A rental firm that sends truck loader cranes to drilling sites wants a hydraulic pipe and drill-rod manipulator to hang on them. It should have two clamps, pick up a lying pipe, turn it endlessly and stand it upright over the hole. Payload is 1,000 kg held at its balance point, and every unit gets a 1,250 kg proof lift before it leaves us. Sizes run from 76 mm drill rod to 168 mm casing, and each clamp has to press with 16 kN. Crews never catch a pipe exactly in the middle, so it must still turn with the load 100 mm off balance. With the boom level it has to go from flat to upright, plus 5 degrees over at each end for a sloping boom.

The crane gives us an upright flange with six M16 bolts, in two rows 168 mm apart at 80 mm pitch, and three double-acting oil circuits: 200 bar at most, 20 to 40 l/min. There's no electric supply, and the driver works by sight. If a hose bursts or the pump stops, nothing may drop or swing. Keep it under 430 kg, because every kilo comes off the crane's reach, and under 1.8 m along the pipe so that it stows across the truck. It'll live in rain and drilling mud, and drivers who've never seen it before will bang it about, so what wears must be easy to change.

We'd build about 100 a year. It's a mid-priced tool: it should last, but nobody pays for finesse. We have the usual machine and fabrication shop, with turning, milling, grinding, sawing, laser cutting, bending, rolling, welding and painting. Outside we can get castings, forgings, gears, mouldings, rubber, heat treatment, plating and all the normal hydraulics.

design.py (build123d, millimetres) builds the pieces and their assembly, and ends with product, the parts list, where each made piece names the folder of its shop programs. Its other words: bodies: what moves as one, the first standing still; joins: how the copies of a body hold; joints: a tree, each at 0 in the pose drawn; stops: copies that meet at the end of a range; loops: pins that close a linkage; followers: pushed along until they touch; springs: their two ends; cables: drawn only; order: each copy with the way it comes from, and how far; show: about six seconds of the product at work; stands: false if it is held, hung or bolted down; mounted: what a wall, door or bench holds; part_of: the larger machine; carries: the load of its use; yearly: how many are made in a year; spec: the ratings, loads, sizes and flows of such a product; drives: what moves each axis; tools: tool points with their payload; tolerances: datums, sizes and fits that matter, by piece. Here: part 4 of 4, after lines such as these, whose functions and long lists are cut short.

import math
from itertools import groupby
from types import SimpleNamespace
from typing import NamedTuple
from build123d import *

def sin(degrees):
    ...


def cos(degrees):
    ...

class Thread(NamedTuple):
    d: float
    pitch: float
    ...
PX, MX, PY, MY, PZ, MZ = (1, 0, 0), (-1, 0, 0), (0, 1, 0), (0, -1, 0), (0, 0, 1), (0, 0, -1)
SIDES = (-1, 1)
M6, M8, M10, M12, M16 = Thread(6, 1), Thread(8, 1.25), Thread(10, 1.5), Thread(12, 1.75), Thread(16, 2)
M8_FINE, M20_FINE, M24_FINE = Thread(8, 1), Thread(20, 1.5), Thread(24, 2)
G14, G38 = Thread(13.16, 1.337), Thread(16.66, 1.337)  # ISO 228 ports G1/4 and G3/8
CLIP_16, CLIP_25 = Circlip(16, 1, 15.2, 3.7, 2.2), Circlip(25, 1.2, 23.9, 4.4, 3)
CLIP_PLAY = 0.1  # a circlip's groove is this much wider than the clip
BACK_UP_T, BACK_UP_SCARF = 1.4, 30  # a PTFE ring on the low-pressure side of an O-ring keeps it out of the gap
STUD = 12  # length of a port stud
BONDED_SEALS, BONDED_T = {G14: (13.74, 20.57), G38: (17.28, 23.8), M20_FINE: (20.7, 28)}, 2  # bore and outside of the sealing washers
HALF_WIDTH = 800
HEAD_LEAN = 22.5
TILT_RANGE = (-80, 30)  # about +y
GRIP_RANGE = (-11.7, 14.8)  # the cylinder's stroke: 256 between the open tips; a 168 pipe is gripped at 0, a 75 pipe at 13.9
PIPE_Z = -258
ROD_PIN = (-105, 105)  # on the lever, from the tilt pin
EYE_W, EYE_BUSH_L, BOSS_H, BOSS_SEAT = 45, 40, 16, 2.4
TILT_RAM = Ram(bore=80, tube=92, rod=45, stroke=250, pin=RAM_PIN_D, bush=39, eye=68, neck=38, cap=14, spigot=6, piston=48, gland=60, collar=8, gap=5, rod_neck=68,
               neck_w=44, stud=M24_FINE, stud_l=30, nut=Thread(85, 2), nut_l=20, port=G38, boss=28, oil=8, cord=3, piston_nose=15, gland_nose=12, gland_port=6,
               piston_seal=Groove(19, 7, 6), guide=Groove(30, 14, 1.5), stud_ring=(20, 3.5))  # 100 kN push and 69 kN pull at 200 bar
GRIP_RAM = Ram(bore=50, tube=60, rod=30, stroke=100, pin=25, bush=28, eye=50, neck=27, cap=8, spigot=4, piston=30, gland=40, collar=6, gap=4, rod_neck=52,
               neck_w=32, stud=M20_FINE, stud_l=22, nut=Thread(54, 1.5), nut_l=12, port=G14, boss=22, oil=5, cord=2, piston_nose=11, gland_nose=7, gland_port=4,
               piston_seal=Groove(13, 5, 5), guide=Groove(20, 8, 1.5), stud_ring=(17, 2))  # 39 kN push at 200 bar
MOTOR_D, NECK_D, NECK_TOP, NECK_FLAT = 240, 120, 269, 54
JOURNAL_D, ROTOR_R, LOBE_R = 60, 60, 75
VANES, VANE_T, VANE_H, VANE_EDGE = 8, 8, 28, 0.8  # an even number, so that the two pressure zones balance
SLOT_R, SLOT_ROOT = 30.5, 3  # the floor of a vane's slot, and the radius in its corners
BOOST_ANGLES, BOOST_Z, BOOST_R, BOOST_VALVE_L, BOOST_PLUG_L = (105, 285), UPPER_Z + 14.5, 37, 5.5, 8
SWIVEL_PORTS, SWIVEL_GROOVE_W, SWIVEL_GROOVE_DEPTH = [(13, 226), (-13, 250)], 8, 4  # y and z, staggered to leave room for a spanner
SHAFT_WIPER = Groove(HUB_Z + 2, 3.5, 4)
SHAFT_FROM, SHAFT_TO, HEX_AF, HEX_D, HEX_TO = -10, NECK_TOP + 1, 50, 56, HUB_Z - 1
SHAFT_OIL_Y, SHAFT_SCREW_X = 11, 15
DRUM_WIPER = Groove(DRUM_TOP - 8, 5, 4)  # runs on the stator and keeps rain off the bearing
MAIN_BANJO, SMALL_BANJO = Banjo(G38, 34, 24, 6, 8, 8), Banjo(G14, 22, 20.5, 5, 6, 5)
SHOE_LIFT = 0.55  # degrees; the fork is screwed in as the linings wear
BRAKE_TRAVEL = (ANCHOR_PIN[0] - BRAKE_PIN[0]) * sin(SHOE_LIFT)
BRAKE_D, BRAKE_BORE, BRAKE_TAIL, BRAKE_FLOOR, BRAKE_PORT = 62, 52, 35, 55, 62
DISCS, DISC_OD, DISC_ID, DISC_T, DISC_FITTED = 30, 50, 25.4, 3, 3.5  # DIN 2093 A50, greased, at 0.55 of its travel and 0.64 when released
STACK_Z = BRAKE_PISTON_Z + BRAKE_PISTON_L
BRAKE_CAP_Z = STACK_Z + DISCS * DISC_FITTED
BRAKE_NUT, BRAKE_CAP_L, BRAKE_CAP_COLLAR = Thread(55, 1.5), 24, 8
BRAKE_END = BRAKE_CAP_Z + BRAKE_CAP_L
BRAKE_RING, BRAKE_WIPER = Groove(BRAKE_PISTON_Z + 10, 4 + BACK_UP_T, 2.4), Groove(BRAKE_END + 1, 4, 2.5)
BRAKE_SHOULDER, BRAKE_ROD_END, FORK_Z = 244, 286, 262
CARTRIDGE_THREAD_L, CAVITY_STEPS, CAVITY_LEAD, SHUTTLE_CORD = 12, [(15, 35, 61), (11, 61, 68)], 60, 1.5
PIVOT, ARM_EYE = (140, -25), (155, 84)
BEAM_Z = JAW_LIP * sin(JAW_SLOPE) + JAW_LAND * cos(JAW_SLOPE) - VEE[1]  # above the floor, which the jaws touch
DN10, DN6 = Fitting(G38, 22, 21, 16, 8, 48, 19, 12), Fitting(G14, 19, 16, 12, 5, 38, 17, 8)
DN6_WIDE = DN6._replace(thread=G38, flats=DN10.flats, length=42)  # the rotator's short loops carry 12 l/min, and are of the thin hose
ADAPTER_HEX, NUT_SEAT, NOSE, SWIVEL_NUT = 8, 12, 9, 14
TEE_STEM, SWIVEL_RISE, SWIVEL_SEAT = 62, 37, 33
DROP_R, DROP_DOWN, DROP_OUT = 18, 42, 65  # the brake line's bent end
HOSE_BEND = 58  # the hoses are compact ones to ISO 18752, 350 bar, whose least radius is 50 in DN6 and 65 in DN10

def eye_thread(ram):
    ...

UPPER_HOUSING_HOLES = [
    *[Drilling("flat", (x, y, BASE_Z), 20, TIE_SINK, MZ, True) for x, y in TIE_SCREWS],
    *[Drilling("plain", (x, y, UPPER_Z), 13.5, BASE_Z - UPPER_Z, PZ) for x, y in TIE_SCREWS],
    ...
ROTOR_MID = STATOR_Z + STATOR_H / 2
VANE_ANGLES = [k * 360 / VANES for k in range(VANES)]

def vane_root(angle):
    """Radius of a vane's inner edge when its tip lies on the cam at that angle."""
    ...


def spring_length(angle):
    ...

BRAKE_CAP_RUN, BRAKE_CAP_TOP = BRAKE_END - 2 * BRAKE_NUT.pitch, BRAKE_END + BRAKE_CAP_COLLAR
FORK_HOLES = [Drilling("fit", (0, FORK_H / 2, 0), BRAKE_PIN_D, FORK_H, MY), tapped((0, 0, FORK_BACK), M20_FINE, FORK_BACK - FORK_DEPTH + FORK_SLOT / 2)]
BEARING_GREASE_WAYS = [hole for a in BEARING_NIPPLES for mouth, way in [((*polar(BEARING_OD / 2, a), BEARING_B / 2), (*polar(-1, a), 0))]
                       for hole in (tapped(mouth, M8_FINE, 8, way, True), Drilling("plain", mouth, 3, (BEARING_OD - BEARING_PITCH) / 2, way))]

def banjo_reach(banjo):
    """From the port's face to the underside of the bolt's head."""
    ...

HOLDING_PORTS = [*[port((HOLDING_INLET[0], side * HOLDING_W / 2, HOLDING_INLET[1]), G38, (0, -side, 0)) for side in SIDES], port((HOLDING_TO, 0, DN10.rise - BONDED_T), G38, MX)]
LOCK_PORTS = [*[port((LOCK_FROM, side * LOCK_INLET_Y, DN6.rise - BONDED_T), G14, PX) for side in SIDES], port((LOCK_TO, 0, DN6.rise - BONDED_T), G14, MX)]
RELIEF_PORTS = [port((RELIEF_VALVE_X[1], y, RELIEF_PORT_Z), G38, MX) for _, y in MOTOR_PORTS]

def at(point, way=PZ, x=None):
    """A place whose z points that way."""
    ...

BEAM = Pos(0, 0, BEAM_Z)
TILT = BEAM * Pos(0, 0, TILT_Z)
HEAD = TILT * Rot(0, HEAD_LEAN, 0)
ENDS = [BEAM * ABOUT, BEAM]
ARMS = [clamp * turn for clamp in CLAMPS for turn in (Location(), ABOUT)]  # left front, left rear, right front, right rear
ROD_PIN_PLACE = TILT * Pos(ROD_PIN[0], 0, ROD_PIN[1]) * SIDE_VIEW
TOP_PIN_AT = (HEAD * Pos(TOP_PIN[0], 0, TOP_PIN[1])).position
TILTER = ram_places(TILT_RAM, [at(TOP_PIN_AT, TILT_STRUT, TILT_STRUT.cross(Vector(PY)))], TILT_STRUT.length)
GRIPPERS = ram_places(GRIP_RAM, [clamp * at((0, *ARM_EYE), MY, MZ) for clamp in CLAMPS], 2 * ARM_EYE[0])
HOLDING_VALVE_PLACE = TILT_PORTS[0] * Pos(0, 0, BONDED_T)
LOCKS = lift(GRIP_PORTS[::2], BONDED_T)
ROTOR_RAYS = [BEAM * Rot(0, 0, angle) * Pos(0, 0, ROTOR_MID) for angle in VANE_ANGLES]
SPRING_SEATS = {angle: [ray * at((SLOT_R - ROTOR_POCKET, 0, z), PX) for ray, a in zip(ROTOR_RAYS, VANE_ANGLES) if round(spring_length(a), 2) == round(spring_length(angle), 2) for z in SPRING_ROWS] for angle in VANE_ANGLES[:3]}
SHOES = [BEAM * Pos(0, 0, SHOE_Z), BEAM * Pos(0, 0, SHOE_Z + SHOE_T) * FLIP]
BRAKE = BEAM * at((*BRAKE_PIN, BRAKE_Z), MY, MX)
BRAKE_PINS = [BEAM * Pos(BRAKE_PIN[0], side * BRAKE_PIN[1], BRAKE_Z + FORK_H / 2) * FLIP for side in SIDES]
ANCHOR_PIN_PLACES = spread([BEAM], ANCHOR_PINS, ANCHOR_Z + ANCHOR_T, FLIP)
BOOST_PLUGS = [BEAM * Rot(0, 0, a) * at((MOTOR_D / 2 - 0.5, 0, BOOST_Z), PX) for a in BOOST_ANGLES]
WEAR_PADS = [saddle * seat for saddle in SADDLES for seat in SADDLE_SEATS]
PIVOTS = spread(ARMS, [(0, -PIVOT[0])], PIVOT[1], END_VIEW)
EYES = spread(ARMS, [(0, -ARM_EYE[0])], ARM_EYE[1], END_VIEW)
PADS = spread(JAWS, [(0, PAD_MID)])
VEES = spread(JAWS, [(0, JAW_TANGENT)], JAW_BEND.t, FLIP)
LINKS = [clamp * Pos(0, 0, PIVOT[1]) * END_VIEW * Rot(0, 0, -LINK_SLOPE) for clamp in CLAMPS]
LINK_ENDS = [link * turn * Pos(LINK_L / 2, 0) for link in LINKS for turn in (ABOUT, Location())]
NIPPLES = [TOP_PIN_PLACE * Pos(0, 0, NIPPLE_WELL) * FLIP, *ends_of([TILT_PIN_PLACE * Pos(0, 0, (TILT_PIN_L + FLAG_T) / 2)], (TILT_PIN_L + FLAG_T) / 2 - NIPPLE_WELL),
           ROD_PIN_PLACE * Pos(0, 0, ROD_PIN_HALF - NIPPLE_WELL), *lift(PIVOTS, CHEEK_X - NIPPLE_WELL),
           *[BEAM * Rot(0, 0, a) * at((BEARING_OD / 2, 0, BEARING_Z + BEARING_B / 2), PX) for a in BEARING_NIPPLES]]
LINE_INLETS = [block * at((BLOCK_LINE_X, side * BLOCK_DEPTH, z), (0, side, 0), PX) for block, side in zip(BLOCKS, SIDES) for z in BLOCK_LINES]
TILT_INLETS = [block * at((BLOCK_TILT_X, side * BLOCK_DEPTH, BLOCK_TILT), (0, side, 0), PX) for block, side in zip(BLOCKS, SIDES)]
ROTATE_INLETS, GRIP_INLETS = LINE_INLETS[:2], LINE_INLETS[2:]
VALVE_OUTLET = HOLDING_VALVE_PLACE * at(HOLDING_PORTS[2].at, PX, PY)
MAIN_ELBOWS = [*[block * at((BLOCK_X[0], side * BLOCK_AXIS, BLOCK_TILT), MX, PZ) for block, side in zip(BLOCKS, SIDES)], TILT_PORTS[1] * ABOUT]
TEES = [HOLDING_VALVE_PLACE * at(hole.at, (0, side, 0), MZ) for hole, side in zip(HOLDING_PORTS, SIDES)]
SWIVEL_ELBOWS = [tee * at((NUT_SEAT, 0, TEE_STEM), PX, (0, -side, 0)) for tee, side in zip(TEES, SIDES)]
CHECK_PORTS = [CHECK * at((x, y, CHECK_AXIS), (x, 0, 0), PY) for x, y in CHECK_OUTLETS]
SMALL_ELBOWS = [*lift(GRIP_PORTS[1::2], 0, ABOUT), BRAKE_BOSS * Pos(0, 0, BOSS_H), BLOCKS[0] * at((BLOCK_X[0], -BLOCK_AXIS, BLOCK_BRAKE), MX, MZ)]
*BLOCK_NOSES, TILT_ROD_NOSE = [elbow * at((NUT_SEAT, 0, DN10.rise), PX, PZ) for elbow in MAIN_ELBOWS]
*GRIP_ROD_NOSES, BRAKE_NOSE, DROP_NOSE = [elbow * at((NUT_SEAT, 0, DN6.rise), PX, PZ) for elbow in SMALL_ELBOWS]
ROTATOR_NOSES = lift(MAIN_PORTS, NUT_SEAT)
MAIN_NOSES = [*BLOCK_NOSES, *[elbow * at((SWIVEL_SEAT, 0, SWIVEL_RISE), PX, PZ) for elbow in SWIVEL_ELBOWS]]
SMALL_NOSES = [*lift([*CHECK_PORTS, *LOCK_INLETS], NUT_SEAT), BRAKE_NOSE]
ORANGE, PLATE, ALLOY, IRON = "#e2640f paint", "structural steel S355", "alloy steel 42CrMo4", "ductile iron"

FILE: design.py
def made(material, finish, *names, **more):
    return {name: {"folder": name.lower().replace(" ", "_").replace("-", "_"), "material": material, "finish": finish, **more} for name in names}


def bought(name, finish="zinc steel", material="steel", **more):
    return {"bought": name, "finish": finish, "material": material, **more}


def standard(name, finish="zinc steel"):
    return {"bought": name, "finish": finish}


def screwed(male, thread, start, end):
    """A thread from one point to another; a number is a point on z."""
    start, end = ([0, 0, point] if isinstance(point, (int, float)) else list(point) for point in (start, end))
    return {"male": male, "d": thread.d, "pitch": thread.pitch, "from": start, "to": end}


def female(drillings):
    return [screwed(False, Thread(hole.d, hole.pitch), hole.at, Vector(hole.at) + Vector(hole.way) * hole.depth) for hole in drillings if hole.kind == "tap"]


def nose_threads(fitting, rise, seat):
    return [screwed(True, fitting.thread, 0, -STUD), screwed(True, fitting.thread, (seat, 0, rise), (seat + NOSE, 0, rise))]


def back_up_ring(bore, groove):
    return bought(f"scarf-cut PTFE back-up ring {bore - 2 * groove.depth:g} x {bore} x {BACK_UP_T}", "white plastic", "PTFE", flexible=True)


def ram_pieces(kind, ram):
    run = ram.gland - ram.collar - 2 * ram.nut.pitch
    stud_run = 2 * ram.stud.pitch
    return {
        **made(PLATE, ORANGE, f"{kind} cap", f"{kind} port boss", f"{kind} base eye", f"{kind} pipe"),
        **made(PLATE, ORANGE, f"{kind} tube", threads=[screwed(False, ram.nut, ram.tube_l, ram.tube_l - ram.nut_l - 2 * ram.nut.pitch)]),
        **made(PLATE, ORANGE, f"{kind} rod eye", threads=female(eye_thread(ram))),
        **made(IRON, ORANGE, f"{kind} gland", threads=[screwed(True, ram.nut, run, run - ram.nut_l)]),
        **made("steel C45", "steel", f"{kind} piston", threads=[screwed(False, ram.stud, 0, ram.piston - stud_run)]),
        **made("hardened shaft steel", "chrome", f"{kind} rod", threads=[screwed(True, ram.stud, -stud_run, 2 - ram.piston), screwed(True, ram.stud, ram.rod_l + stud_run, ram.rod_l + ram.stud_l)]),
        f"{kind} stud O-ring": standard("ORING {}x{}".format(*ram.stud_ring), "black rubber"),
        f"{kind} back-up ring": back_up_ring(ram.bore, ram.o_ring),
        f"{kind} eye bush": bought(f"wrapped composite bush {ram.pin} x {ram.bush} x {EYE_BUSH_L}", "bronze"),
        f"{kind} piston seal": bought(f"double-acting piston seal {ram.bore} x {ram.bore - 2 * ram.piston_seal.depth}, 400 bar", "blue plastic", "rubber NBR"),
        f"{kind} guide ring": bought(f"split guide ring {ram.bore} x {ram.bore - 3} x {ram.guide.width}", "brown plastic", "PTFE", flexible=True),
        f"{kind} rod seal": bought(f"u-cup {ram.rod} x {ram.rod + 10} x 7, 400 bar", "blue plastic", "TPU"),
        f"{kind} wiper": bought(f"rod wiper {ram.rod} x {ram.rod + 8}", "black rubber", "rubber NBR"),
    }


def bonded_seal(size, thread):
    return bought("bonded seal {}, {} x {} x {}, nitrile, 400 bar".format(size, *BONDED_SEALS[thread], BONDED_T))


def banjo_bolt(size, banjo):
    return bought(f"banjo bolt {size}", threads=[screwed(True, banjo.thread, -banjo_reach(banjo), -banjo_reach(banjo) - STUD)])


def adapter_threads(fitting):
    return [screwed(True, fitting.thread, 0, -STUD), screwed(True, fitting.thread, NUT_SEAT, NUT_SEAT + NOSE)]


def fitting_pieces(kind, fitting, size, hose):
    return {
        f"{kind} adapter": bought(f"straight adapter {size}, 400 bar", ORANGE, threads=adapter_threads(fitting)),
        f"{kind} elbow": bought(f"adjustable elbow adapter {size}, 400 bar", ORANGE, threads=nose_threads(fitting, fitting.rise, NUT_SEAT)),
        f"{kind} hose end": bought(f"crimped hose end {hose} with {size} swivel nut, 350 bar", threads=[screwed(False, fitting.thread, 0, NOSE)]),
        f"{kind} pipe nut": bought(f"union nut {size} with cutting ring for {fitting.pipe} pipe, 400 bar", ORANGE, threads=[screwed(False, fitting.thread, 0, NOSE)]),
        f"{kind} bonded seal": bonded_seal(size, fitting.thread),
    }


def circlip(clip):
    return bought(f"shaft circlip DIN 471 {clip.d} x {clip.t}, groove {clip.groove} x {clip.t + CLIP_PLAY:.1f}", "blackened spring steel", "spring steel", flexible=True)


SLEWING_BEARING = "sealed bolted crossed roller bearing 160 x 295 x 35, both rings counterbored, static 173 kN"
PIECES = {
    **made(PLATE, ORANGE, "Near side plate", "Far side plate", "Doubler", "Top boss", "Back plate", "Front plate", "Flange", "Gusset", "Pin flag",
           "Bracket base", "Ear", "Lever", "Lever back", "Brake anchor", "Anchor web", "Anchor boss", "Near valve block", "Far valve block", "Brake shoe", "Shoe table", "Shoe cover", "Beam carrier",
           "Beam", "Centre plate", "Hatch frame", "Diaphragm", "Hood slope", "Hood side", "Right-hand web", "Left-hand web", "Socket plate", "Hatch cover", "Post", "Saddle", "Rib",
           "Inner cheek", "Outer cheek", "Top tie", "Bottom tie", "Clamp cover", "Arm plate", "Arm hub", "Arm boss", "Arm pad", "Link bar", "Link boss"),
    **made(PLATE, "#8d9199 paint", "Counter flange"),
    **made(PLATE, "#1b1a1a paint", "Jaw base", "Jaw vee"),
    **made(PLATE, "zinc steel", "Check block"),
    # Hardened to 55 HRC, so that its teeth bite the pipe
    **made(ALLOY, "steel", "Grip strip"),
    **made("acetal (POM)", "black plastic", "Wear pad"),
    **made(ALLOY, ORANGE, "Tilt pin", "Top pin", "Rod pin", "Pivot pin", "Eye pin", "Link pin", "Anchor pin", "Brake pin", "Stator ring", "Lower plate"),
    **made(ALLOY, "steel", "Rotor shaft", "Drive plate"),
    **made(IRON, ORANGE, "Upper housing", threads=female(UPPER_HOUSING_HOLES)),
    **made("steel C45", ORANGE, "Drum"),
    **made("tool steel O1", "ground steel", "Vane"),
    # All 24 vane springs are one spring, listed under three names for the three lengths at which the cam holds them
    **made("spring steel", "steel", "Vane spring A", "Vane spring B", "Vane spring C"),
    **made(PLATE, ORANGE, "Brake barrel", threads=[screwed(False, BRAKE_NUT, BRAKE_END, BRAKE_CAP_Z)]),
    **made(ALLOY, ORANGE, "Brake cap", threads=[screwed(True, BRAKE_NUT, BRAKE_CAP_RUN, BRAKE_CAP_Z)]),
    **made(PLATE, ORANGE, "Brake fork", threads=female(FORK_HOLES)),
    **made(ALLOY, "chrome", "Brake piston", threads=[screwed(True, M20_FINE, BRAKE_SHOULDER + 2 * M20_FINE.pitch, BRAKE_ROD_END)]),
    **ram_pieces("Tilt", TILT_RAM),
    **ram_pieces("Grip", GRIP_RAM),
    **fitting_pieces("Main", DN10, "G3/8", "DN10"),
    **fitting_pieces("Small", DN6, "G1/4", "DN6"),
    "Rotator hose end": bought("crimped hose end DN6 with G3/8 swivel nut, 350 bar", threads=[screwed(False, G38, 0, NOSE)]),
    "Bent hose end": bought("crimped 90 degree hose end DN6 with G1/4 swivel nut, 350 bar", threads=[screwed(False, G14, 0, NOSE)]),
    "Blanking cap": bought("blanking cap G3/8", ORANGE, threads=[screwed(False, G38, 0, NOSE)]),
    "Test tee": bought("adjustable tee G3/8 with test point, 400 bar", ORANGE, threads=nose_threads(DN10, TEE_STEM, NUT_SEAT)),
    "Swivel elbow": bought("swivel elbow G3/8, 400 bar", ORANGE, threads=[screwed(False, G38, 0, NOSE), nose_threads(DN10, SWIVEL_RISE, SWIVEL_SEAT)[1]]),
    "Banjo bolt": banjo_bolt("G3/8", MAIN_BANJO), "Small banjo bolt": banjo_bolt("G1/4", SMALL_BANJO),
    "Counterbalance valve": bought("double counterbalance valve G3/8, banjo mounted, 40 l/min, 250 bar", ORANGE, threads=female(HOLDING_PORTS)),
    "Flow regulator": bought("adapter G3/8 with built-in adjustable flow regulator and free return, 6 to 16 l/min, 350 bar", ORANGE, threads=adapter_threads(DN10)),
    "Relief valve": bought("cross-over relief valve G3/8 with flow regulators, banjo mounted, 12 l/min, 210 bar", ORANGE, threads=female(RELIEF_PORTS)),
    "Shuttle valve": bought("shuttle valve cartridge M20x1.5, 350 bar", threads=[screwed(True, M20_FINE, 0, -CARTRIDGE_THREAD_L)]),
    "Shuttle bonded seal": bonded_seal("M20", M20_FINE),
    "Non-return valve": bought("pilot-operated non-return valve G1/4, banjo mounted, leak-free seat, 20 l/min, 350 bar", ORANGE, threads=female(LOCK_PORTS)),
    "Shaft plug": bought("screw plug DIN908 G1/4, steel, hexagon socket 6", grams=16, threads=[screwed(True, G14, 0, -STUD)]),
    "Vane check valve": bought("screw-in ball check valve M8 x 1, 5 l/min, 700 bar", threads=[screwed(True, M8_FINE, 0, -BOOST_VALVE_L)]),
    "Housing plug": bought("taper plug DIN 906 M8 x 1, set in sealant", ORANGE, threads=[screwed(True, M8_FINE, 0, -BOOST_PLUG_L)]),
    "Grease nipple": bought("cone-head lubricating nipple M8 x 1", grams=4.4, threads=[screwed(True, M8_FINE, 0, -5.5)]),
    "Eye bolt": bought("grade 8 eye bolt M16 with the sizes of DIN 580, 1,000 kg at up to 90 degrees in the ring's plane", ORANGE, grams=273, threads=[screwed(True, M16, 0, -27)]),
    "Drive dowel": bought("hardened dowel pin 10 m6 x 30, steel, ISO 8734", "ground steel", "hardened steel, 60 HRC", grams=18.5),
    "Detent pin": bought("detent pin 12 x 65 with ring, stainless, 68 kN double shear", "stainless steel", "stainless steel 304", grams=95),
    "Bearing outer ring": bought(SLEWING_BEARING, ORANGE, "bearing steel", grams=6546, threads=female(BEARING_GREASE_WAYS)),
    "Bearing inner ring": bought(SLEWING_BEARING, "ground steel", "bearing steel", grams=4854),
    "Journal bush": bought("wrapped composite bush 60 x 65 x 20", "bronze"),
    "Tilt shim": bought("shim ring DIN 988, 50 x 62 x 2", "steel"), "Pivot shim": bought("shim ring DIN 988, 30 x 42 x 2", "steel"),
    "Tilt bush": bought("flanged composite bush 50 x 55 x 22.5, flange 65", "bronze"),
    "Pivot bush": bought("flanged composite bush 30 x 34 x 26, flange 42", "bronze", grams=46),
    "Link bush": bought("wrapped composite bush 20 x 23 x 25", "bronze", grams=19),
    "Shoe bush": bought("wrapped composite bush 25 x 28 x 20", "bronze"),
    # Thirty loose discs drawn as one stack
    "Disc springs": bought(f"stack of {DISCS} disc springs DIN 2093 A, 50 x 25.4 x 3", "blackened spring steel", "spring steel", grams=34.3 * DISCS),
    # A resin-bonded friction material with a coefficient of 0.38
    "Brake lining": bought("moulded brake lining 6 x 50", "dark grey plastic", "phenolic laminate"),
    "Hose grommet": bought("oval grommet for an 80 x 34 slot in an 8 wall", "black rubber", "rubber NBR"),
    # Rotary and piston seals are each a PTFE sliding ring on a rubber ring, drawn as one
    "Rotary seal": bought("rotary seal 60 x 69, 300 bar", "black rubber", "rubber NBR"),
    **{name: bought(f"wiper {d} x {d + 2 * groove.depth:g}", "black rubber", "rubber NBR")
       for name, d, groove in (("Shaft wiper", JOURNAL_D, SHAFT_WIPER), ("Drum wiper", MOTOR_D, DRUM_WIPER), ("Brake wiper", M20_FINE.d, BRAKE_WIPER))},
    "Brake back-up ring": back_up_ring(BRAKE_BORE, BRAKE_RING),
    "Anchor circlip": circlip(CLIP_25), "Brake circlip": circlip(CLIP_16),
    **{name: standard(f"ORING {size}", "black rubber") for name, size in {"Tilt gland O-ring": "75x3", "Grip gland O-ring": "47x2", "Stator O-ring": "174x3", "Check block O-ring": "12x2", "Brake O-ring": "47x3",
                                                                             "Shuttle upper O-ring": "12.5x1.5", "Shuttle lower O-ring": "8.5x1.5"}.items()},
    # Screws are class 10.9, the tie and hub screws 12.9. Screws without a lock nut, pistons and rod eyes are set with thread locker, which has no join here
    **{name: standard(size) for name, size in {
        "Flange bolt": "ISO4017 M16x70", "Flange nut": "ISO7040 M16", "Flange washer": "ISO7089 M16", "Jaw bolt": "ISO4017 M16x35", "Jaw washer": "ISO7089 M16", "Hatch bolt": "ISO4017 M6x12",
        "Wear pad screw": "ISO10642 M6x20", "Grip strip screw": "ISO10642 M6x12", "Hose clip bolt": "ISO4017 M8x16", "Tie screw": "ISO4762 M12x80", "Ring screw": "ISO4762 M10x90", "Hub screw": "ISO4762 M10x35", "Beam screw": "ISO4762 M12x30",
        "Drive screw": "ISO4762 M10x20", "Post stop screw": "ISO4762 M6x10", "Check block screw": "ISO4762 M8x60", "Stator dowel": "ISO2338 8x16"}.items()},
    **{name: standard(size, ORANGE) for name, size in {
        "Bracket bolt": "ISO4017 M16x40", "Flag bolt": "ISO4017 M10x20", "Clamp cover bolt": "ISO4017 M8x16", "Shoe cover bolt": "ISO4017 M8x16", "Link pin bolt": "ISO4017 M8x12",
        "Eye pin set screw": "ISO4026 M8x12", "Pin set screw": "ISO4026 M8x16", "Valve block screw": "ISO4762 M8x60", "Brake lock nut": "ISO4035 M20x1.5"}.items()},
}


# ================================================================ product: bodies and joins

def some(name, *numbers):
    return [f"{name}-{number}" for number in numbers]


def every(name, count):
    return some(name, *range(1, count + 1))


def share(k, *names):
    """The k-th set of copies; a name stands for one copy, (name, count) for several."""
    sets = [(name, 1) if isinstance(name, str) else name for name in names]
    return [f"{name}-{k * count + i + 1}" for name, count in sets for i in range(count)]


def joined(how, first, *others):
    return [[first, other, how] for other in others]


def barrel_copies(kind, k):
    return share(k, *[f"{kind} {name}" for name in ("tube", "cap", "base eye", "gland", "gland O-ring", "back-up ring", "rod seal", "wiper", "pipe")], (f"{kind} port boss", 2)) + some(f"{kind} eye bush", 2 * k + 1)


def rod_copies(kind, k):
    return share(k, *[f"{kind} {name}" for name in ("rod", "piston", "stud O-ring", "rod eye", "piston seal", "guide ring")]) + some(f"{kind} eye bush", 2 * k + 2)


def ram_joins(kind, k):
    tube, cap, base_eye, rod_eye, *bosses = share(k, f"{kind} tube", f"{kind} cap", f"{kind} base eye", f"{kind} rod eye", (f"{kind} port boss", 2))
    bushes = share(k, (f"{kind} eye bush", 2))
    return joined("weld", tube, cap, *bosses) + joined("weld", cap, base_eye) + joined("press", base_eye, bushes[0]) + joined("press", rod_eye, bushes[1])


def arm_joins(k):
    hub, pad, base, vee = share(k, "Arm hub", "Arm pad", "Jaw base", "Jaw vee")
    joins = joined("weld", vee, base)
    for plate, boss, pivot, link in zip(share(k, ("Arm plate", 2)), *[share(k, (name, 2))[::-1] for name in ("Arm boss", "Pivot bush", "Link bush")]):
        joins += joined("weld", plate, hub, pad, boss) + joined("press", plate, pivot, link)
    return joins


def end_joins(k):
    inner, outer, post, saddle, rib, pin, slope, *sides = share(k, "Inner cheek", "Outer cheek", "Post", "Saddle", "Rib", "Detent pin", "Hood slope", ("Hood side", 2))
    ties, webs, sockets = share(k, "Top tie", "Bottom tie"), share(k, "Right-hand web", "Left-hand web"), share(k, ("Socket plate", 2))
    return (joined("weld", "Beam-1", inner, *share(k, "Diaphragm"), slope, *sides) + joined("weld", inner, *ties, slope, *sides) + joined("weld", outer, *ties, *webs)
            + joined("weld", webs[0], *sockets) + joined("weld", webs[1], *sockets) + joined("weld", post, saddle, rib) + joined("weld", saddle, rib) + joined("snap", pin, post)
            + joined("weld", *share(k, "Link bar", ("Link boss", 2))))


HANDS, ARM_NAMES = ("left", "right"), ["left front arm", "left rear arm", "right front arm", "right rear arm"]
VANE_SPRINGS = {angle: f"Vane spring {letter}" for angle, letter in zip(SPRING_SEATS, "ABCD")}
SPRING_COPIES = [(copy, seat) for angle, seats_ in SPRING_SEATS.items() for copy, seat in zip(every(VANE_SPRINGS[angle], len(seats_)), seats_)]
ROTATOR_CASE = share(0, "Lower plate", "Stator ring", "Upper housing", "Bearing inner ring", "Journal bush", "Shaft wiper", ("Rotary seal", 4), ("Stator O-ring", 2), ("Stator dowel", 4), ("Tie screw", 12), ("Hub screw", 12),
                     ("Vane check valve", 2), ("Housing plug", 2))
SHOE_COPIES = [share(k, "Brake shoe", "Shoe table", "Brake lining", "Shoe cover", "Shoe bush", "Brake pin", "Brake circlip", ("Shoe cover bolt", 2)) for k in range(2)]
# Each foot slides in its socket when its ring pin is drawn; it is listed with the beam, at the setting where it is pinned
BODIES = {
    "head": ["Flange-1"],
    "tilt barrel": [*barrel_copies("Tilt", 0), "Counterbalance valve-1", "Banjo bolt-3", *some("Main bonded seal", 5, 6), "Main adapter-11", "Main elbow-3", *every("Main pipe nut", 2), *every("Test tee", 2), *every("Swivel elbow", 2),
                    *some("Main hose end", 3, 4)],
    "tilt rod": rod_copies("Tilt", 0),
    "bracket": [*share(0, "Bracket base", "Lever back", "Brake anchor", "Anchor web", "Tilt pin", "Rod pin", "Near valve block", "Far valve block", "Shuttle valve", "Shuttle bonded seal", "Shuttle upper O-ring", "Shuttle lower O-ring",
                       "Relief valve", ("Ear", 2), ("Lever", 2), ("Anchor boss", 2), ("Bracket bolt", 4), ("Valve block screw", 4), ("Banjo bolt", 2), ("Main bonded seal", 4), ("Main adapter", 10), ("Flow regulator", 4),
                       ("Main elbow", 2), ("Main hose end", 2), ("Rotator hose end", 8), ("Blanking cap", 6), ("Anchor pin", 2), ("Anchor circlip", 2)),
                "Pin flag-2", "Flag bolt-2", *some("Grease nipple", 2, 3, 4), *some("Pin set screw", 9, 10), *ROTATOR_CASE, "Small elbow-4", "Bent hose end-1", *SHOE_COPIES[1]],
    "brake shoe": SHOE_COPIES[0],
    "brake barrel": ["Brake barrel-1", "Brake cap-1", "Brake wiper-1", "Disc springs-1", "Grip port boss-5", "Small elbow-3", "Small hose end-9"],
    "brake rod": ["Brake piston-1", "Brake O-ring-1", "Brake back-up ring-1", "Brake lock nut-1", "Brake fork-1"],
    "beam": [*share(0, "Beam", "Centre plate", "Hatch frame", "Hatch cover", "Beam carrier", "Drum", "Drum wiper", "Drive plate", "Rotor shaft", "Bearing outer ring", "Check block", ("Hatch bolt", 4), ("Hose grommet", 2), ("Shaft plug", 2),
                    ("Drive screw", 4), ("Drive dowel", 2), ("Ring screw", 12), ("Beam screw", 8), ("Check block O-ring", 2), ("Check block screw", 2), ("Small adapter", 4), ("Small hose end", 4)),
             *[copy for k in range(2) for copy in share(k, "Diaphragm", "Hood slope", "Right-hand web", "Left-hand web", "Post", "Post stop screw", "Saddle", "Rib", "Detent pin", "Inner cheek", "Outer cheek", "Top tie", "Bottom tie",
                                                        "Clamp cover", ("Hood side", 2), ("Socket plate", 2), ("Wear pad", 2), ("Wear pad screw", 8), ("Clamp cover bolt", 4), ("Pivot pin", 2), ("Pin set screw", 4))],
             *some("Grease nipple", *range(5, 11)), *some("Small bonded seal", 5, 6), *[copy for copy, _ in SPRING_COPIES]],
    **{f"vane {k + 1}": share(k, "Vane") for k in range(VANES)},
    **{arm: share(k, "Arm hub", "Arm pad", "Eye pin", "Jaw base", "Jaw vee", "Grip strip", ("Grip strip screw", 4), ("Arm plate", 2), ("Arm boss", 2), ("Pivot bush", 2), ("Pivot shim", 2), ("Link bush", 2), ("Eye pin set screw", 2), ("Jaw washer", 4), ("Jaw bolt", 4))
       for k, arm in enumerate(ARM_NAMES)},
    **{f"{hand} link": share(k, "Link bar", ("Link boss", 2), ("Link pin", 2), ("Link pin bolt", 2)) for k, hand in enumerate(HANDS)},
    **{f"{hand} barrel": [*barrel_copies("Grip", k), *share(k, "Non-return valve", "Small banjo bolt", "Small elbow", ("Small bonded seal", 2)), *share(k + 2, ("Small adapter", 2), ("Small hose end", 2)),
                          f"Small adapter-{k + 9}", *some("Small pipe nut", k + 1, k + 3)] for k, hand in enumerate(HANDS)},
    **{f"{hand} rod": rod_copies("Grip", k) for k, hand in enumerate(HANDS)},
}
# All welds are MAG welds: full-depth bevel butt welds at the cylinders' caps, fillet welds elsewhere.
JOINS = [
    *[join for k, side in enumerate(("Near side plate-1", "Far side plate-1")) for join in (
        joined("weld", side, "Flange-1", "Back plate-1", "Front plate-1", *share(k, "Doubler", "Top boss", ("Gusset", 3))) + joined("press", side, *share(k, "Tilt bush")))],
    *joined("weld", "Flange-1", *every("Gusset", 6)), *joined("weld", "Top pin-1", "Pin flag-1"), *joined("weld", "Tilt pin-1", "Pin flag-2"),
    *joined("weld", "Bracket base-1", "Lever back-1", "Anchor web-1", *every("Ear", 2), *every("Lever", 2)), *joined("weld", "Lever back-1", *every("Lever", 2)), *joined("weld", "Brake anchor-1", "Anchor web-1", *every("Anchor boss", 2)),
    *joined("weld", "Beam-1", "Centre plate-1", "Hatch frame-1"), *joined("weld", "Brake barrel-1", "Grip port boss-5"),
    *joined("press", "Beam carrier-1", *every("Drive dowel", 2)), *joined("press", "Lower plate-1", "Journal bush-1", *some("Stator dowel", 1, 2)), *joined("press", "Upper housing-1", *some("Stator dowel", 3, 4)),
    *[join for k in range(2) for join in (end_joins(k) + ram_joins("Grip", k) + joined("press", *share(k, "Brake shoe", "Shoe bush")) + joined("weld", *share(k, "Brake shoe", "Shoe table"))
                                            + joined("glue", *share(k, "Shoe table", "Brake lining")))],
    *[join for k in range(4) for join in arm_joins(k)],
    *ram_joins("Tilt", 0),
    *[join for k in range(2) for join in joined("snap", *share(k, "Brake pin", "Brake circlip"))],
]


# ================================================================ product: joints

def spot(place):
    return list(place.position)


def heading(place, way=PZ):
    return list((place * Pos(way)).position - place.position)


def hinge(name, on, moves, place, limits=None, way=PZ):
    return {"name": name, "type": "hinge", "on": on, "moves": moves, "at": spot(place), "axis": heading(place, way), **({"range": list(limits)} if limits else {})}


def slide(name, on, moves, place, limits, way=PZ):
    return {**hinge(name, on, moves, place, limits, way), "type": "slide"}


def pinned(first, second, place):
    return {"between": [first, second], "at": spot(place), "axis": heading(place)}


def stroke(ram, places):
    return ram.closed - places.length, ram.closed + ram.stroke - places.length


def stroke_stops(joint, kind, k, ram, places):
    piston, *ends = share(k, f"{kind} piston", f"{kind} cap", f"{kind} gland")
    return [{"joint": joint, "at": value, "between": [piston, end]} for value, end in zip(stroke(ram, places), ends)]


def clamp_joints(k, hand):
    front, rear = ARM_NAMES[2 * k:2 * k + 2]
    return [hinge(f"{hand} grip", "beam", front, PIVOTS[2 * k], GRIP_RANGE), hinge(rear, "beam", rear, PIVOTS[2 * k + 1], GRIP_RANGE),
            hinge(f"{hand} link", front, f"{hand} link", LINK_ENDS[2 * k], (-14.2, 12.1)), hinge(f"{hand} barrel", rear, f"{hand} barrel", EYES[2 * k + 1], (-GRIP_RANGE[1], -GRIP_RANGE[0])),
            slide(f"{hand} grip cylinder", f"{hand} barrel", f"{hand} rod", GRIPPERS.frames[k], stroke(GRIP_RAM, GRIPPERS))]


JOINTS = [
    hinge("tilt", "head", "bracket", TILT, TILT_RANGE, PY),
    hinge("rotate", "bracket", "beam", BEAM * Pos(0, 0, ROTOR_MID)),
    *[joint for k, hand in enumerate(HANDS) for joint in clamp_joints(k, hand)],
    hinge("tilt barrel", "head", "tilt barrel", TILTER.frames[0], (-1.4, 5.9), PY),
    slide("tilt cylinder", "tilt barrel", "tilt rod", TILTER.frames[0], stroke(TILT_RAM, TILTER)),
    slide("brake release", "brake barrel", "brake rod", BRAKE, (0, BRAKE_TRAVEL)),
    hinge("brake barrel", "bracket", "brake barrel", BRAKE_PINS[1], (-SHOE_LIFT, SHOE_LIFT)),
    hinge("brake shoe", "bracket", "brake shoe", ANCHOR_PIN_PLACES[0], (0, SHOE_LIFT), MZ),
    *[slide(f"vane {k + 1}", "beam", f"vane {k + 1}", ray * Pos(SLOT_R, 0), (SLOT_R - vane_root(angle), LOBE_R - VANE_H - vane_root(angle)), PX) for k, (ray, angle) in enumerate(zip(ROTOR_RAYS, VANE_ANGLES))],
]
LOOPS = [pinned("tilt rod", "bracket", ROD_PIN_PLACE), pinned("brake rod", "brake shoe", BRAKE_PINS[0]),
         *[loop for k, hand in enumerate(HANDS) for loop in (pinned(f"{hand} link", ARM_NAMES[2 * k + 1], LINK_ENDS[2 * k + 1]), pinned(f"{hand} rod", ARM_NAMES[2 * k], EYES[2 * k]))]]


def vane_spring(copy, seat):
    k = round(math.degrees(math.atan2(seat.position.Y, seat.position.X)) * VANES / 360) % VANES
    return {"copy": copy, "from": ["beam", spot(seat)], "to": [f"vane {k + 1}", spot(seat * Pos(0, 0, spring_length(VANE_ANGLES[k])))]}


# ================================================================ product: hoses

def mouth(fitting, nose):
    return nose * Pos(0, 0, fitting.length)


def laid(fitting, start, between, end):
    """From the mouth of one hose end, (body, nose), through stops (body, point, way), into the mouth of another."""
    out, back = ([body, spot(mouth(fitting, nose)), heading(nose, way)] for (body, nose), way in ((start, PZ), (end, MZ)))
    return {"d": fitting.hose, "finish": "black rubber", "through": [out, *[[body, list(point), list(way.normalized())] for body, point, way in between], back]}


def hose(fitting, start, *through):
    """A smooth run through points (body, frame, x, y, z)."""
    *between, end = through
    points = [mouth(fitting, start[1]).position, *[(frame * Pos(*point)).position for _, frame, *point in between], mouth(fitting, end[1]).position]
    return laid(fitting, start, [(stop[0], b, (c - b).normalized() + (b - a).normalized()) for stop, a, b, c in zip(between, points, points[1:], points[2:])], end)


def clamp_hose(k, line, points):
    """From the check block through points of the beam, and in over the last of them to a cylinder's valve."""
    barrel, nose, (*run, (aside, y, z)) = f"{HANDS[k]} barrel", SMALL_NOSES[4 + 2 * k + line], points
    return hose(DN6, ("beam", SMALL_NOSES[2 * k + line]), *[("beam", BEAM, SIDES[k] * x, y, z) for x, y, z in run], (barrel, BEAM, nose.position.X - SIDES[k] * aside, y, z), (barrel, nose))


def rotator_hose(start, end, steps=6):
    """Between two mouths that both point along x: it swings out as far as its bend needs, and turns back in one circle."""
    first, last = (mouth(DN6_WIDE, nose).position for nose in (start, end))
    span, radius = Vector(0, last.Y - first.Y, last.Z - first.Z), max(HOSE_BEND, (last - first).length / 2)
    inward, swing = span.normalized(), math.degrees(math.acos(span.length / 2 / radius))
    centre = Vector(first.X + 2 * radius * sin(swing), last.Y, last.Z) - radius * inward
    angles = [k * (180 + swing) / steps - swing for k in range(steps + (centre.X > last.X + DN6.hose))]
    return laid(DN6_WIDE, ("bracket", start), [("bracket", centre + radius * (Vector(sin(a), 0) - cos(a) * inward), Vector(cos(a), 0) + sin(a) * inward) for a in angles], ("bracket", end))


HOSES = [
    hose(DN10, ("bracket", MAIN_NOSES[0]), ("bracket", HEAD, -101, -104, -5), ("head", HEAD, -172, -100, 52), ("head", HEAD, -200, -100, 135), ("head", HEAD, -178, -100, 218), ("head", HEAD, -102, -90, 310),
         ("tilt barrel", MAIN_NOSES[2])),
    hose(DN10, ("bracket", MAIN_NOSES[1]), ("bracket", HEAD, -103, 110, -6), ("head", HEAD, -178, 110, 52), ("head", HEAD, -206, 106, 135), ("head", HEAD, -182, 100, 218), ("head", HEAD, -102, 90, 310),
         ("tilt barrel", MAIN_NOSES[3])),
    *[rotator_hose(ROTATOR_NOSES[start], ROTATOR_NOSES[end]) for start, end in ((0, 5), (1, 4), (2, 6), (3, 7))],
    hose(DN6, ("bracket", DROP_NOSE * at((DROP_OUT - DN6.length, 0, DROP_DOWN), PX)), ("bracket", BEAM, -222, -104, 120), ("bracket", BEAM, -264, -42, 92), ("brake barrel", BRAKE_NOSE)),
    *[clamp_hose(k, 0, [(180, 10, -35), (228, 100, -35), (226, 167, -25), (227, 236, 38), (267, 276, 60), (331, 278, 56), (19, 227, 33)]) for k in range(2)],
    *[clamp_hose(k, 1, [(150, 32, -35), (187, 100, -35), (193, 170, -31), (214, 222, 1), (270, 278, 16), (332, 277, 20), (20, 227, 22)]) for k in range(2)],
]


# ================================================================ product: order of assembly

def put(copies, way=PZ, travel=120, frame=Location()):
    return {"put": [copies] if isinstance(copies, str) else copies, "from": heading(frame, way), "travel": travel}


def swung(copies, frame, *moves):
    """It leaves its place by several straight moves."""
    return {"put": [copies], "path": [heading(frame, move) for move in moves]}


def first(copy):
    return {"put": [copy]}


def unit(name, steps, way=PZ, travel=300, frame=Location()):
    """Built aside, then put in as one."""
    return [{"group": name, "steps": steps}, put(f"@{name}", way, travel, frame)]


def along(copies, places, travel=60, way=PZ):
    """Each copy comes along its own z."""
    return [put(copy, way, travel, place) for copy, place in zip(copies, places)]


def ram_steps(kind, k, ram, places):
    names = ("tube", "cap", "base eye", "rod", "piston", "piston seal", "guide ring", "gland", "gland O-ring", "back-up ring", "rod seal", "wiper", "rod eye")
    tube, cap, base_eye, rod, piston, seal, guide, gland, o_ring, back_up, rod_seal, wiper, rod_eye = share(k, *[f"{kind} {name}" for name in names])
    frame, long = places.frames[k], ram.closed + ram.stroke
    return [first(tube), put(cap, MZ, 30, frame), put(base_eye, MZ, 30, frame), put(share(k, (f"{kind} port boss", 2)), PX, 30, frame),
            *unit(f"{kind} piston {k + 1}", [first(rod), put(share(k, f"{kind} stud O-ring"), MZ, 60, frame), put(piston, MZ, 60, frame), put(seal, MZ, 60, frame), put(guide, PZ, long, frame)], PZ, long, frame),
            *unit(f"{kind} gland {k + 1}", [first(gland), put(rod_seal, PZ, 40, frame), put(wiper, PZ, 30, frame), put(back_up, MZ, 40, frame), put(o_ring, MZ, 40, frame)], PZ, long, frame),
            put(rod_eye, PZ, 60, frame), put(share(k, (f"{kind} eye bush", 2)), PY, 60, frame)]


def beam_end_steps(k):
    end, side = ENDS[k], SIDES[k]
    slope, *sides = share(k, "Hood slope", ("Hood side", 2))
    return [put(share(k, "Diaphragm"), PX, 60, end), put(share(k, "Inner cheek"), PX, 60, end), *along(sides, (end * at((0, 0, 0), MY), end * at((0, 0, 0), PY))), put(slope, MX, 60, end),
            put(share(k, "Top tie", "Bottom tie"), PX, 60, end), put(share(k, "Outer cheek"), PX, 60, end), put(share(k, "Right-hand web", "Left-hand web"), PX, 60, end), put(share(k, ("Socket plate", 2)))]


def foot_steps(k):
    pads = WEAR_PADS[2 * k:2 * k + 2]
    steps = [first(*share(k, "Saddle")), put(share(k, "Post")), put(share(k, "Rib"), PX, 20), *along(share(k, ("Wear pad", 2)), pads, 20),
             *[put(share(2 * k + i, ("Wear pad screw", 4)), PZ, 25, pad) for i, pad in enumerate(pads)]]
    return [*unit(f"{HANDS[k]} foot", steps, MZ), put(share(k, "Post stop screw"), PX, 20), put(share(k, "Detent pin"), MX, 90, ENDS[k])]


def arm_steps(k):
    arm, (left, right), pad = ARMS[k], share(k, ("Arm plate", 2)), PADS[k]
    bosses, pivots, shims, links = (share(k, (name, 2)) for name in ("Arm boss", "Pivot bush", "Pivot shim", "Link bush"))
    return unit(ARM_NAMES[k], [first(left), put([bosses[1], *share(k, "Arm hub")], PX, 30, arm), *unit(f"arm plate {k + 1}", [first(right), put(bosses[0], MX, 30, arm)], PX, 30, arm), put(share(k, "Arm pad"), MZ, 30, pad),
                               put([pivots[0], links[0]], PX, 40, arm), put([pivots[1], links[1]], MX, 40, arm), put(shims[0], PX, 10, arm), put(shims[1], MX, 10, arm)], MY, 300, arm)


def pivot_steps(k):
    return [put(share(k, "Pivot pin"), PZ, 180, PIVOTS[k]), put(share(k, ("Pin set screw", 2)), MY, 30, ARMS[k]), put(f"Grease nipple-{k + 5}", PZ, 25, PIVOTS[k])]


def jaw_steps(k):
    base, vee, toothed, *screws = share(k, "Jaw base", "Jaw vee", "Grip strip", ("Grip strip screw", 4))
    steps = [first(vee), put(base, PZ, 30, PADS[k]), put(toothed, PZ, 10, VEES[k]), put(screws, PZ, 25, VEES[k])]
    return [*unit(f"jaw {k + 1}", steps, MZ, 300), put(share(k, ("Jaw washer", 4)), PZ, 10, PADS[k]), put(share(k, ("Jaw bolt", 4)), PZ, 40, PADS[k])]


def pipe_steps(elbow, pipe, nuts, place, nose):
    """The elbow on a cylinder's rod-side port, and the steel pipe with its two nuts."""
    return [put(elbow, PZ, 30, place), put(nuts[0], PZ, 15, nose), put(pipe, PZ, 15, nose), put(nuts[1], PZ, 15, nose)]


def valve_steps(name, steps, bolt, seals, place):
    """A holding valve is pushed onto its pipe over one bonded seal, and bolted down with the other."""
    return [put(seals[0], PZ, 10, place), {"group": name, "steps": steps}, swung(f"@{name}", place, (-12, 0, 0), (0, 0, 80)), put(seals[1], PZ, 15, place), put(bolt, PZ, 90, place)]


def lock_steps(k):
    valve = [first(*share(k, "Non-return valve")), put(share(k + 2, ("Small adapter", 2)), MX, 20, LOCKS[k]), put(f"Small adapter-{k + 9}", PX, 20, LOCKS[k]), put(share(k + 2, ("Small hose end", 2)), MX, 15, LOCKS[k])]
    return [*pipe_steps(*share(k, "Small elbow", "Grip pipe"), some("Small pipe nut", k + 1, k + 3), SMALL_ELBOWS[k], GRIP_ROD_NOSES[k]),
            *valve_steps(f"{HANDS[k]} valve", valve, share(k, "Small banjo bolt"), share(k, ("Small bonded seal", 2)), LOCKS[k])]

def clamp_steps(k):
    out, ends = (SIDES[k], 0, 0), LINK_ENDS[2 * k:2 * k + 2]
    bar, *bosses = share(k, "Link bar", ("Link boss", 2))
    cylinder = [*ram_steps("Grip", k, GRIP_RAM, GRIPPERS), *lock_steps(k)]
    return [*arm_steps(2 * k), *pivot_steps(2 * k), *unit(f"{HANDS[k]} link", [first(bar), *along(bosses, ends, 30, PX)], PX, 400, LINKS[k]), *unit(f"{HANDS[k]} cylinder", cylinder, PY, 400),
            *arm_steps(2 * k + 1), *pivot_steps(2 * k + 1), put(share(k, ("Link pin", 2)), out, 150), *along(share(k, ("Link pin bolt", 2)), ends, 20, PX),
            put(share(k, ("Eye pin", 2)), out, 150), put(share(k, ("Eye pin set screw", 4)), PZ, 20), put(share(k, "Clamp cover"), PZ, 40), put(share(k, ("Clamp cover bolt", 4)), PZ, 25),
            *jaw_steps(2 * k), *jaw_steps(2 * k + 1)]


def shoe_steps(k):
    shoe, table, bush, lining, cover, *bolts = share(k, "Brake shoe", "Shoe table", "Shoe bush", "Brake lining", "Shoe cover", ("Shoe cover bolt", 2))
    return unit(f"shoe {k + 1}", [first(shoe), put(table, PY, 40, SHOES[k]), put(bush, PZ, 30), put(lining, PY, 40, SHOES[k]), put(cover, PZ, 10), put(bolts, PZ, 25)], MY, 120, SHOES[k])


def side_steps(k, plate):
    out = (0, SIDES[k], 0)
    return unit(f"side {k + 1}", [first(plate), put(share(k, "Top boss"), (0, -SIDES[k], 0), 40), put(share(k, "Doubler", ("Gusset", 3)), out, 50)], out, 60)


# A band holds the vanes in against their springs until the rotor is in the stator
ROTOR_STEPS = [first("Rotor shaft-1"), put(some("Small bonded seal", 5, 6), PZ, 10), put(every("Shaft plug", 2), PZ, 20), *along(*zip(*SPRING_COPIES), 50), *along(every("Vane", VANES), ROTOR_RAYS, 40, PX)]
ROTATOR_STEPS = [
    first("Lower plate-1"), put("Rotary seal-4", PZ, 40), put("Shaft wiper-1", MZ, 20), put("Journal bush-1", PZ, 30), put(some("Stator dowel", 1, 2), PZ, 20), put("Stator O-ring-2", PZ, 10),
    put("Stator ring-1", PZ, 30), put("Stator O-ring-1", PZ, 10), *unit("rotor", ROTOR_STEPS, PZ, 150),
    *unit("upper housing", [first("Upper housing-1"), *[put(seal) for seal in every("Rotary seal", 3)], put(some("Stator dowel", 3, 4), MZ, 20),
                            put(every("Vane check valve", 2), MZ, 15), *along(every("Housing plug", 2), BOOST_PLUGS, 15)], PZ, 150), put(every("Tie screw", 12), PZ, 100),
    put(["Bearing outer ring-1", "Bearing inner ring-1"], MZ, 80), put(every("Hub screw", 12), MZ, 50), *along(some("Grease nipple", 9, 10), NIPPLES[8:], 15),
    *unit("carrier", [first("Beam carrier-1"), put(every("Drive dowel", 2), PZ, 40), put("Drive plate-1", PZ, 30), put(every("Drive screw", 4), PZ, 40)], MZ, 60),
    *unit("drum", [first("Drum-1"), put("Drum wiper-1", PZ, 15)], PZ, 220), put(every("Ring screw", 12), PZ, 100),
]
CHECK_STEPS = [first("Check block-1"), put(every("Check block O-ring", 2), PZ, 10), *along(every("Small adapter", 4), CHECK_PORTS, 20), *along(every("Small hose end", 4), CHECK_PORTS, 15)]
BRACKET_STEPS = [first("Bracket base-1"), put("Anchor web-1", MZ, 30), put("Brake anchor-1", MZ, 30), put(every("Anchor boss", 2), MZ, 30), put(every("Lever", 2), PZ, 30), put("Lever back-1", MX, 30), put(every("Ear", 2), PZ, 30)]
BRAKE_STEPS = [first("Brake barrel-1"), put("Grip port boss-5", MX, 20), *unit("brake piston", [first("Brake piston-1"), put("Brake back-up ring-1", PY, 20), put("Brake O-ring-1", PY, 20)], MY, 170), put("Disc springs-1", MY, 200),
               *unit("brake cap", [first("Brake cap-1"), put("Brake wiper-1", MY, 15)], MY, 100), put("Brake lock nut-1", MY, 40), put("Brake fork-1", MY, 40)]
TILTER_STEPS = [*ram_steps("Tilt", 0, TILT_RAM, TILTER), *pipe_steps("Main elbow-3", "Tilt pipe-1", every("Main pipe nut", 2), MAIN_ELBOWS[2], TILT_ROD_NOSE)]
VALVE_STEPS = [first("Counterbalance valve-1"), put("Main adapter-11", PZ, 15, VALVE_OUTLET)]
SHUTTLE_STEPS = [first("Shuttle valve-1"), put("Shuttle bonded seal-1", MZ, 80), put("Shuttle upper O-ring-1", MZ, 40), put("Shuttle lower O-ring-1", MZ, 10)]
HEAD_STEPS = [first("Flange-1"), *side_steps(0, "Near side plate-1"), *side_steps(1, "Far side plate-1"), put("Back plate-1", MX, 60, HEAD), put("Front plate-1", PX, 60, HEAD),
              put("Tilt bush-1", MY, 30), put("Tilt bush-2", PY, 30), put("Tilt shim-1", MY, 10), put("Tilt shim-2", PY, 10), put(["Eye bolt-1", *every("Hose clip bolt", 2)], MX, 40, HEAD)]
ORDER = [
    first("Beam-1"), put("Centre plate-1"), put("Hatch frame-1", MZ, 30), *beam_end_steps(0), *beam_end_steps(1), put(every("Hose grommet", 2), PY, 30),
    *unit("rotator", ROTATOR_STEPS), put(every("Beam screw", 8), MZ), *unit("check block", CHECK_STEPS, MZ, 80), put(every("Check block screw", 2), MZ, 80), put("Hatch cover-1", MZ, 20), put(every("Hatch bolt", 4), MZ, 20),
    *clamp_steps(0), *clamp_steps(1), *foot_steps(0), *foot_steps(1),
    *unit("bracket", BRACKET_STEPS, PZ, 170), put(every("Bracket bolt", 4), PZ, 40), put(some("Main bonded seal", 1, 3)), put("Relief valve-1"), put(some("Main bonded seal", 2, 4)), put(some("Banjo bolt", 1, 2)),
    *shoe_steps(0), *shoe_steps(1), put(every("Anchor pin", 2), PZ, 70), put(every("Anchor circlip", 2), MZ, 15), *unit("brake", BRAKE_STEPS, MX, 70), put(every("Brake pin", 2), PZ, 60), put(every("Brake circlip", 2), MZ, 15),
    *unit("tilt cylinder", TILTER_STEPS, MZ, 100, TILTER.frames[0]), put("Rod pin-1", MY), put(some("Pin set screw", 9, 10), MX, 25), put("Grease nipple-4", MY, 25),
    *unit("head", HEAD_STEPS, PZ, 750, HEAD),
    *unit("tilt pin", [first("Tilt pin-1"), put("Pin flag-2", MY, 20)], MY, 200), put("Flag bolt-2", MY, 25), *unit("top pin", [first("Top pin-1"), put("Pin flag-1", PY, 20)], PY, 140), put("Flag bolt-1", PY, 25),
    *along(every("Grease nipple", 3), NIPPLES, 25), *valve_steps("counterbalance valve", VALVE_STEPS, "Banjo bolt-3", some("Main bonded seal", 5, 6), HOLDING_VALVE_PLACE),
    *unit("near block", [first("Near valve block-1"), *unit("shuttle", SHUTTLE_STEPS, PZ, 70), put("Small elbow-4", MX, 15), put("Bent hose end-1", MZ, 12)], MY, 20),
    put(some("Valve block screw", 1, 2), MY, 70), put("Far valve block-1", PY, 20), put(some("Valve block screw", 3, 4), PY, 70),
    put(every("Main adapter", 8), PX, 15), *along(some("Main adapter", 9, 10), ROTATE_INLETS, 15), *along(every("Flow regulator", 4), TILT_INLETS + GRIP_INLETS, 15), *along(every("Blanking cap", 6), LINE_INLETS + TILT_INLETS, 15),
    put(some("Main elbow", 1, 2), MX, 15), *along(every("Test tee", 2), TEES), *along(every("Swivel elbow", 2), SWIVEL_ELBOWS, 15), put("Small elbow-3", MX, 20), put("Small hose end-9", MY, 15),
    put(every("Rotator hose end", 8), PX, 15), *along(every("Main hose end", 4), MAIN_NOSES, 15),
    put("Counter flange-1", MX, 30, HEAD), put(share(1, ("Flange washer", 6)), PX, 10, HEAD), put(every("Flange bolt", 6), PX, 75, HEAD), put(every("Flange washer", 6), MX, 35, HEAD), put(every("Flange nut", 6), MX, 35, HEAD),
]


def tilt(angle):
    """The stroke that tilts the beam by that angle."""
    rod_pin = TILT * Rot(0, angle, 0) * Pos(ROD_PIN[0], 0, ROD_PIN[1])
    return {"tilt cylinder": (rod_pin.position - TOP_PIN_AT).length - TILTER.length}


def grip(angle):
    """The strokes that close all four arms by that angle."""
    outward = (ARM_EYE[0] - PIVOT[0]) * (cos(angle) - 1) + (ARM_EYE[1] - PIVOT[1]) * sin(angle)
    return {f"{hand} grip cylinder": 2 * outward for hand in HANDS}


product = {
    "name": "Hydraulic pipe and drill-rod manipulator",
    "yearly": 100,
    "part_of": "truck loader crane",
    "stands": False,
    "mounted": ["Counter flange-1"],
    "pieces": PIECES,
    "bodies": BODIES,
    "joins": JOINS,
    "joints": JOINTS,
    "loops": LOOPS,
    "stops": [{"joint": "brake release", "at": BRAKE_TRAVEL, "between": ["Brake piston-1", "Brake cap-1"]},
              *stroke_stops("tilt cylinder", "Tilt", 0, TILT_RAM, TILTER), *[stop for k, hand in enumerate(HANDS) for stop in stroke_stops(f"{hand} grip cylinder", "Grip", k, GRIP_RAM, GRIPPERS)]],
    "followers": [{"joint": f"vane {k + 1}", "between": [f"Vane-{k + 1}", "Stator ring-1"], "toward": 1} for k in range(VANES)],
    "springs": [{"copy": "Disc springs-1", "from": ["brake barrel", spot(BRAKE * Pos(0, 0, BRAKE_CAP_Z))], "to": ["brake rod", spot(BRAKE * Pos(0, 0, STACK_Z))]},
                *[vane_spring(copy, seat) for copy, seat in SPRING_COPIES]],
    # A cylinder's "brake" is its holding valve: the counterbalance valve for tilt, each cylinder's own non-return valve for grip
    "drives": [{"joint": "tilt cylinder", "by": ["Tilt tube-1", "Tilt piston-1"], "rated": 90000, "peak": 100000, "speed": 39, "brake": True},
               {"joint": "rotate", "by": ["Stator ring-1", "Rotor shaft-1"], "rated": 1200, "peak": 1400, "speed": 90, "brake": True},
               {"joint": "brake release", "by": ["Brake barrel-1", "Brake piston-1"], "rated": 42000, "peak": 42000, "speed": 30},
               *[{"joint": f"{hand} grip cylinder", "by": share(k, "Grip tube", "Grip piston"), "rated": 35000, "peak": 39000, "speed": 45, "brake": True} for k, hand in enumerate(HANDS)]],
    "carries": [{"on": every("Jaw vee", 4), "newtons": 9810}],
    "tools": [{"on": "Beam-1", "at": [0, 0, BEAM_Z + PIPE_Z], "payload_kg": 1000}],
    # Supply: three double-acting oil circuits from the crane, 200 bar at most and 20 to 40 l/min, at the six capped G3/8 studs of the valve blocks. There are no electrics.
    #   Tilt: flow regulators (12 l/min to push, 8 to pull: 39 mm/s), near and far block, one DN10 hose each, test tees, counterbalance valve; from it the banjo bolt feeds the piston side and a steel pipe the rod side.
    #   Rotate: near block, two DN6 hoses, flow regulators and relief valves, vane motor. The crane's spool opens both lines to the tank at rest, so that the brake sets.
    #   Brake: the shuttle valve in the near block takes either motor line, through one DN6 hose, to the release piston.
    #   Grip: flow regulators (10.5 l/min to close, 7 to open: 45 mm/s), far block, two DN6 hoses, feed-through, rotor shaft, check block, two DN6 hoses to the non-return valve on each clamp cylinder; from it the banjo bolt feeds the piston side and a steel pipe the rod side.
    #   No hose lies between a holding valve and its cylinder, so a burst hose lets nothing fall.
    #   Stop: the crane's stop button dumps the supply; the brake sets, and the counterbalance and non-return valves hold tilt and grip.
    "cables": HOSES,
    "order": ORDER,
    "tolerances": {"together": [["Drive plate", "Beam carrier"]]},
    "show": [{"move": grip(-11), "seconds": 0.7}, {"move": grip(8), "seconds": 1}, {"move": {**tilt(HEAD_LEAN - 90), "brake release": BRAKE_TRAVEL}, "seconds": 1.6},
             {"move": {"rotate": 180}, "seconds": 1.6}, {"move": {**tilt(0), "brake release": 0}, "seconds": 1.3}, {"move": grip(0), "seconds": 0.5}],
    "spec": {"size": [2 * HALF_WIDTH, None, None], "grams": 393000,
             "loads": [{"in": copy, "bar": 200} for copy in ("Tilt tube-1", "Grip tube-1", "Grip tube-2", "Brake barrel-1", "Stator ring-1")],
             "flows": [{"of": "hydraulic oil", "bar": 200, "in": [JOURNAL_D / 2 + 4, y, BEAM_Z + z], "out": [0, side * SHAFT_OIL_Y, BEAM_Z + SHAFT_FROM + 3], "bore": 5} for side, (y, z) in zip(SIDES, SWIVEL_PORTS)],
             "work": [{"drive": f"{hand} grip cylinder", "by": "fluid", "out": f"{hand} grip", "travel": GRIP_RANGE[1] - GRIP_RANGE[0], "newtons": 16000 * (PIVOT[1] - PIPE_Z), "rated": 39000} for hand in HANDS]},
}
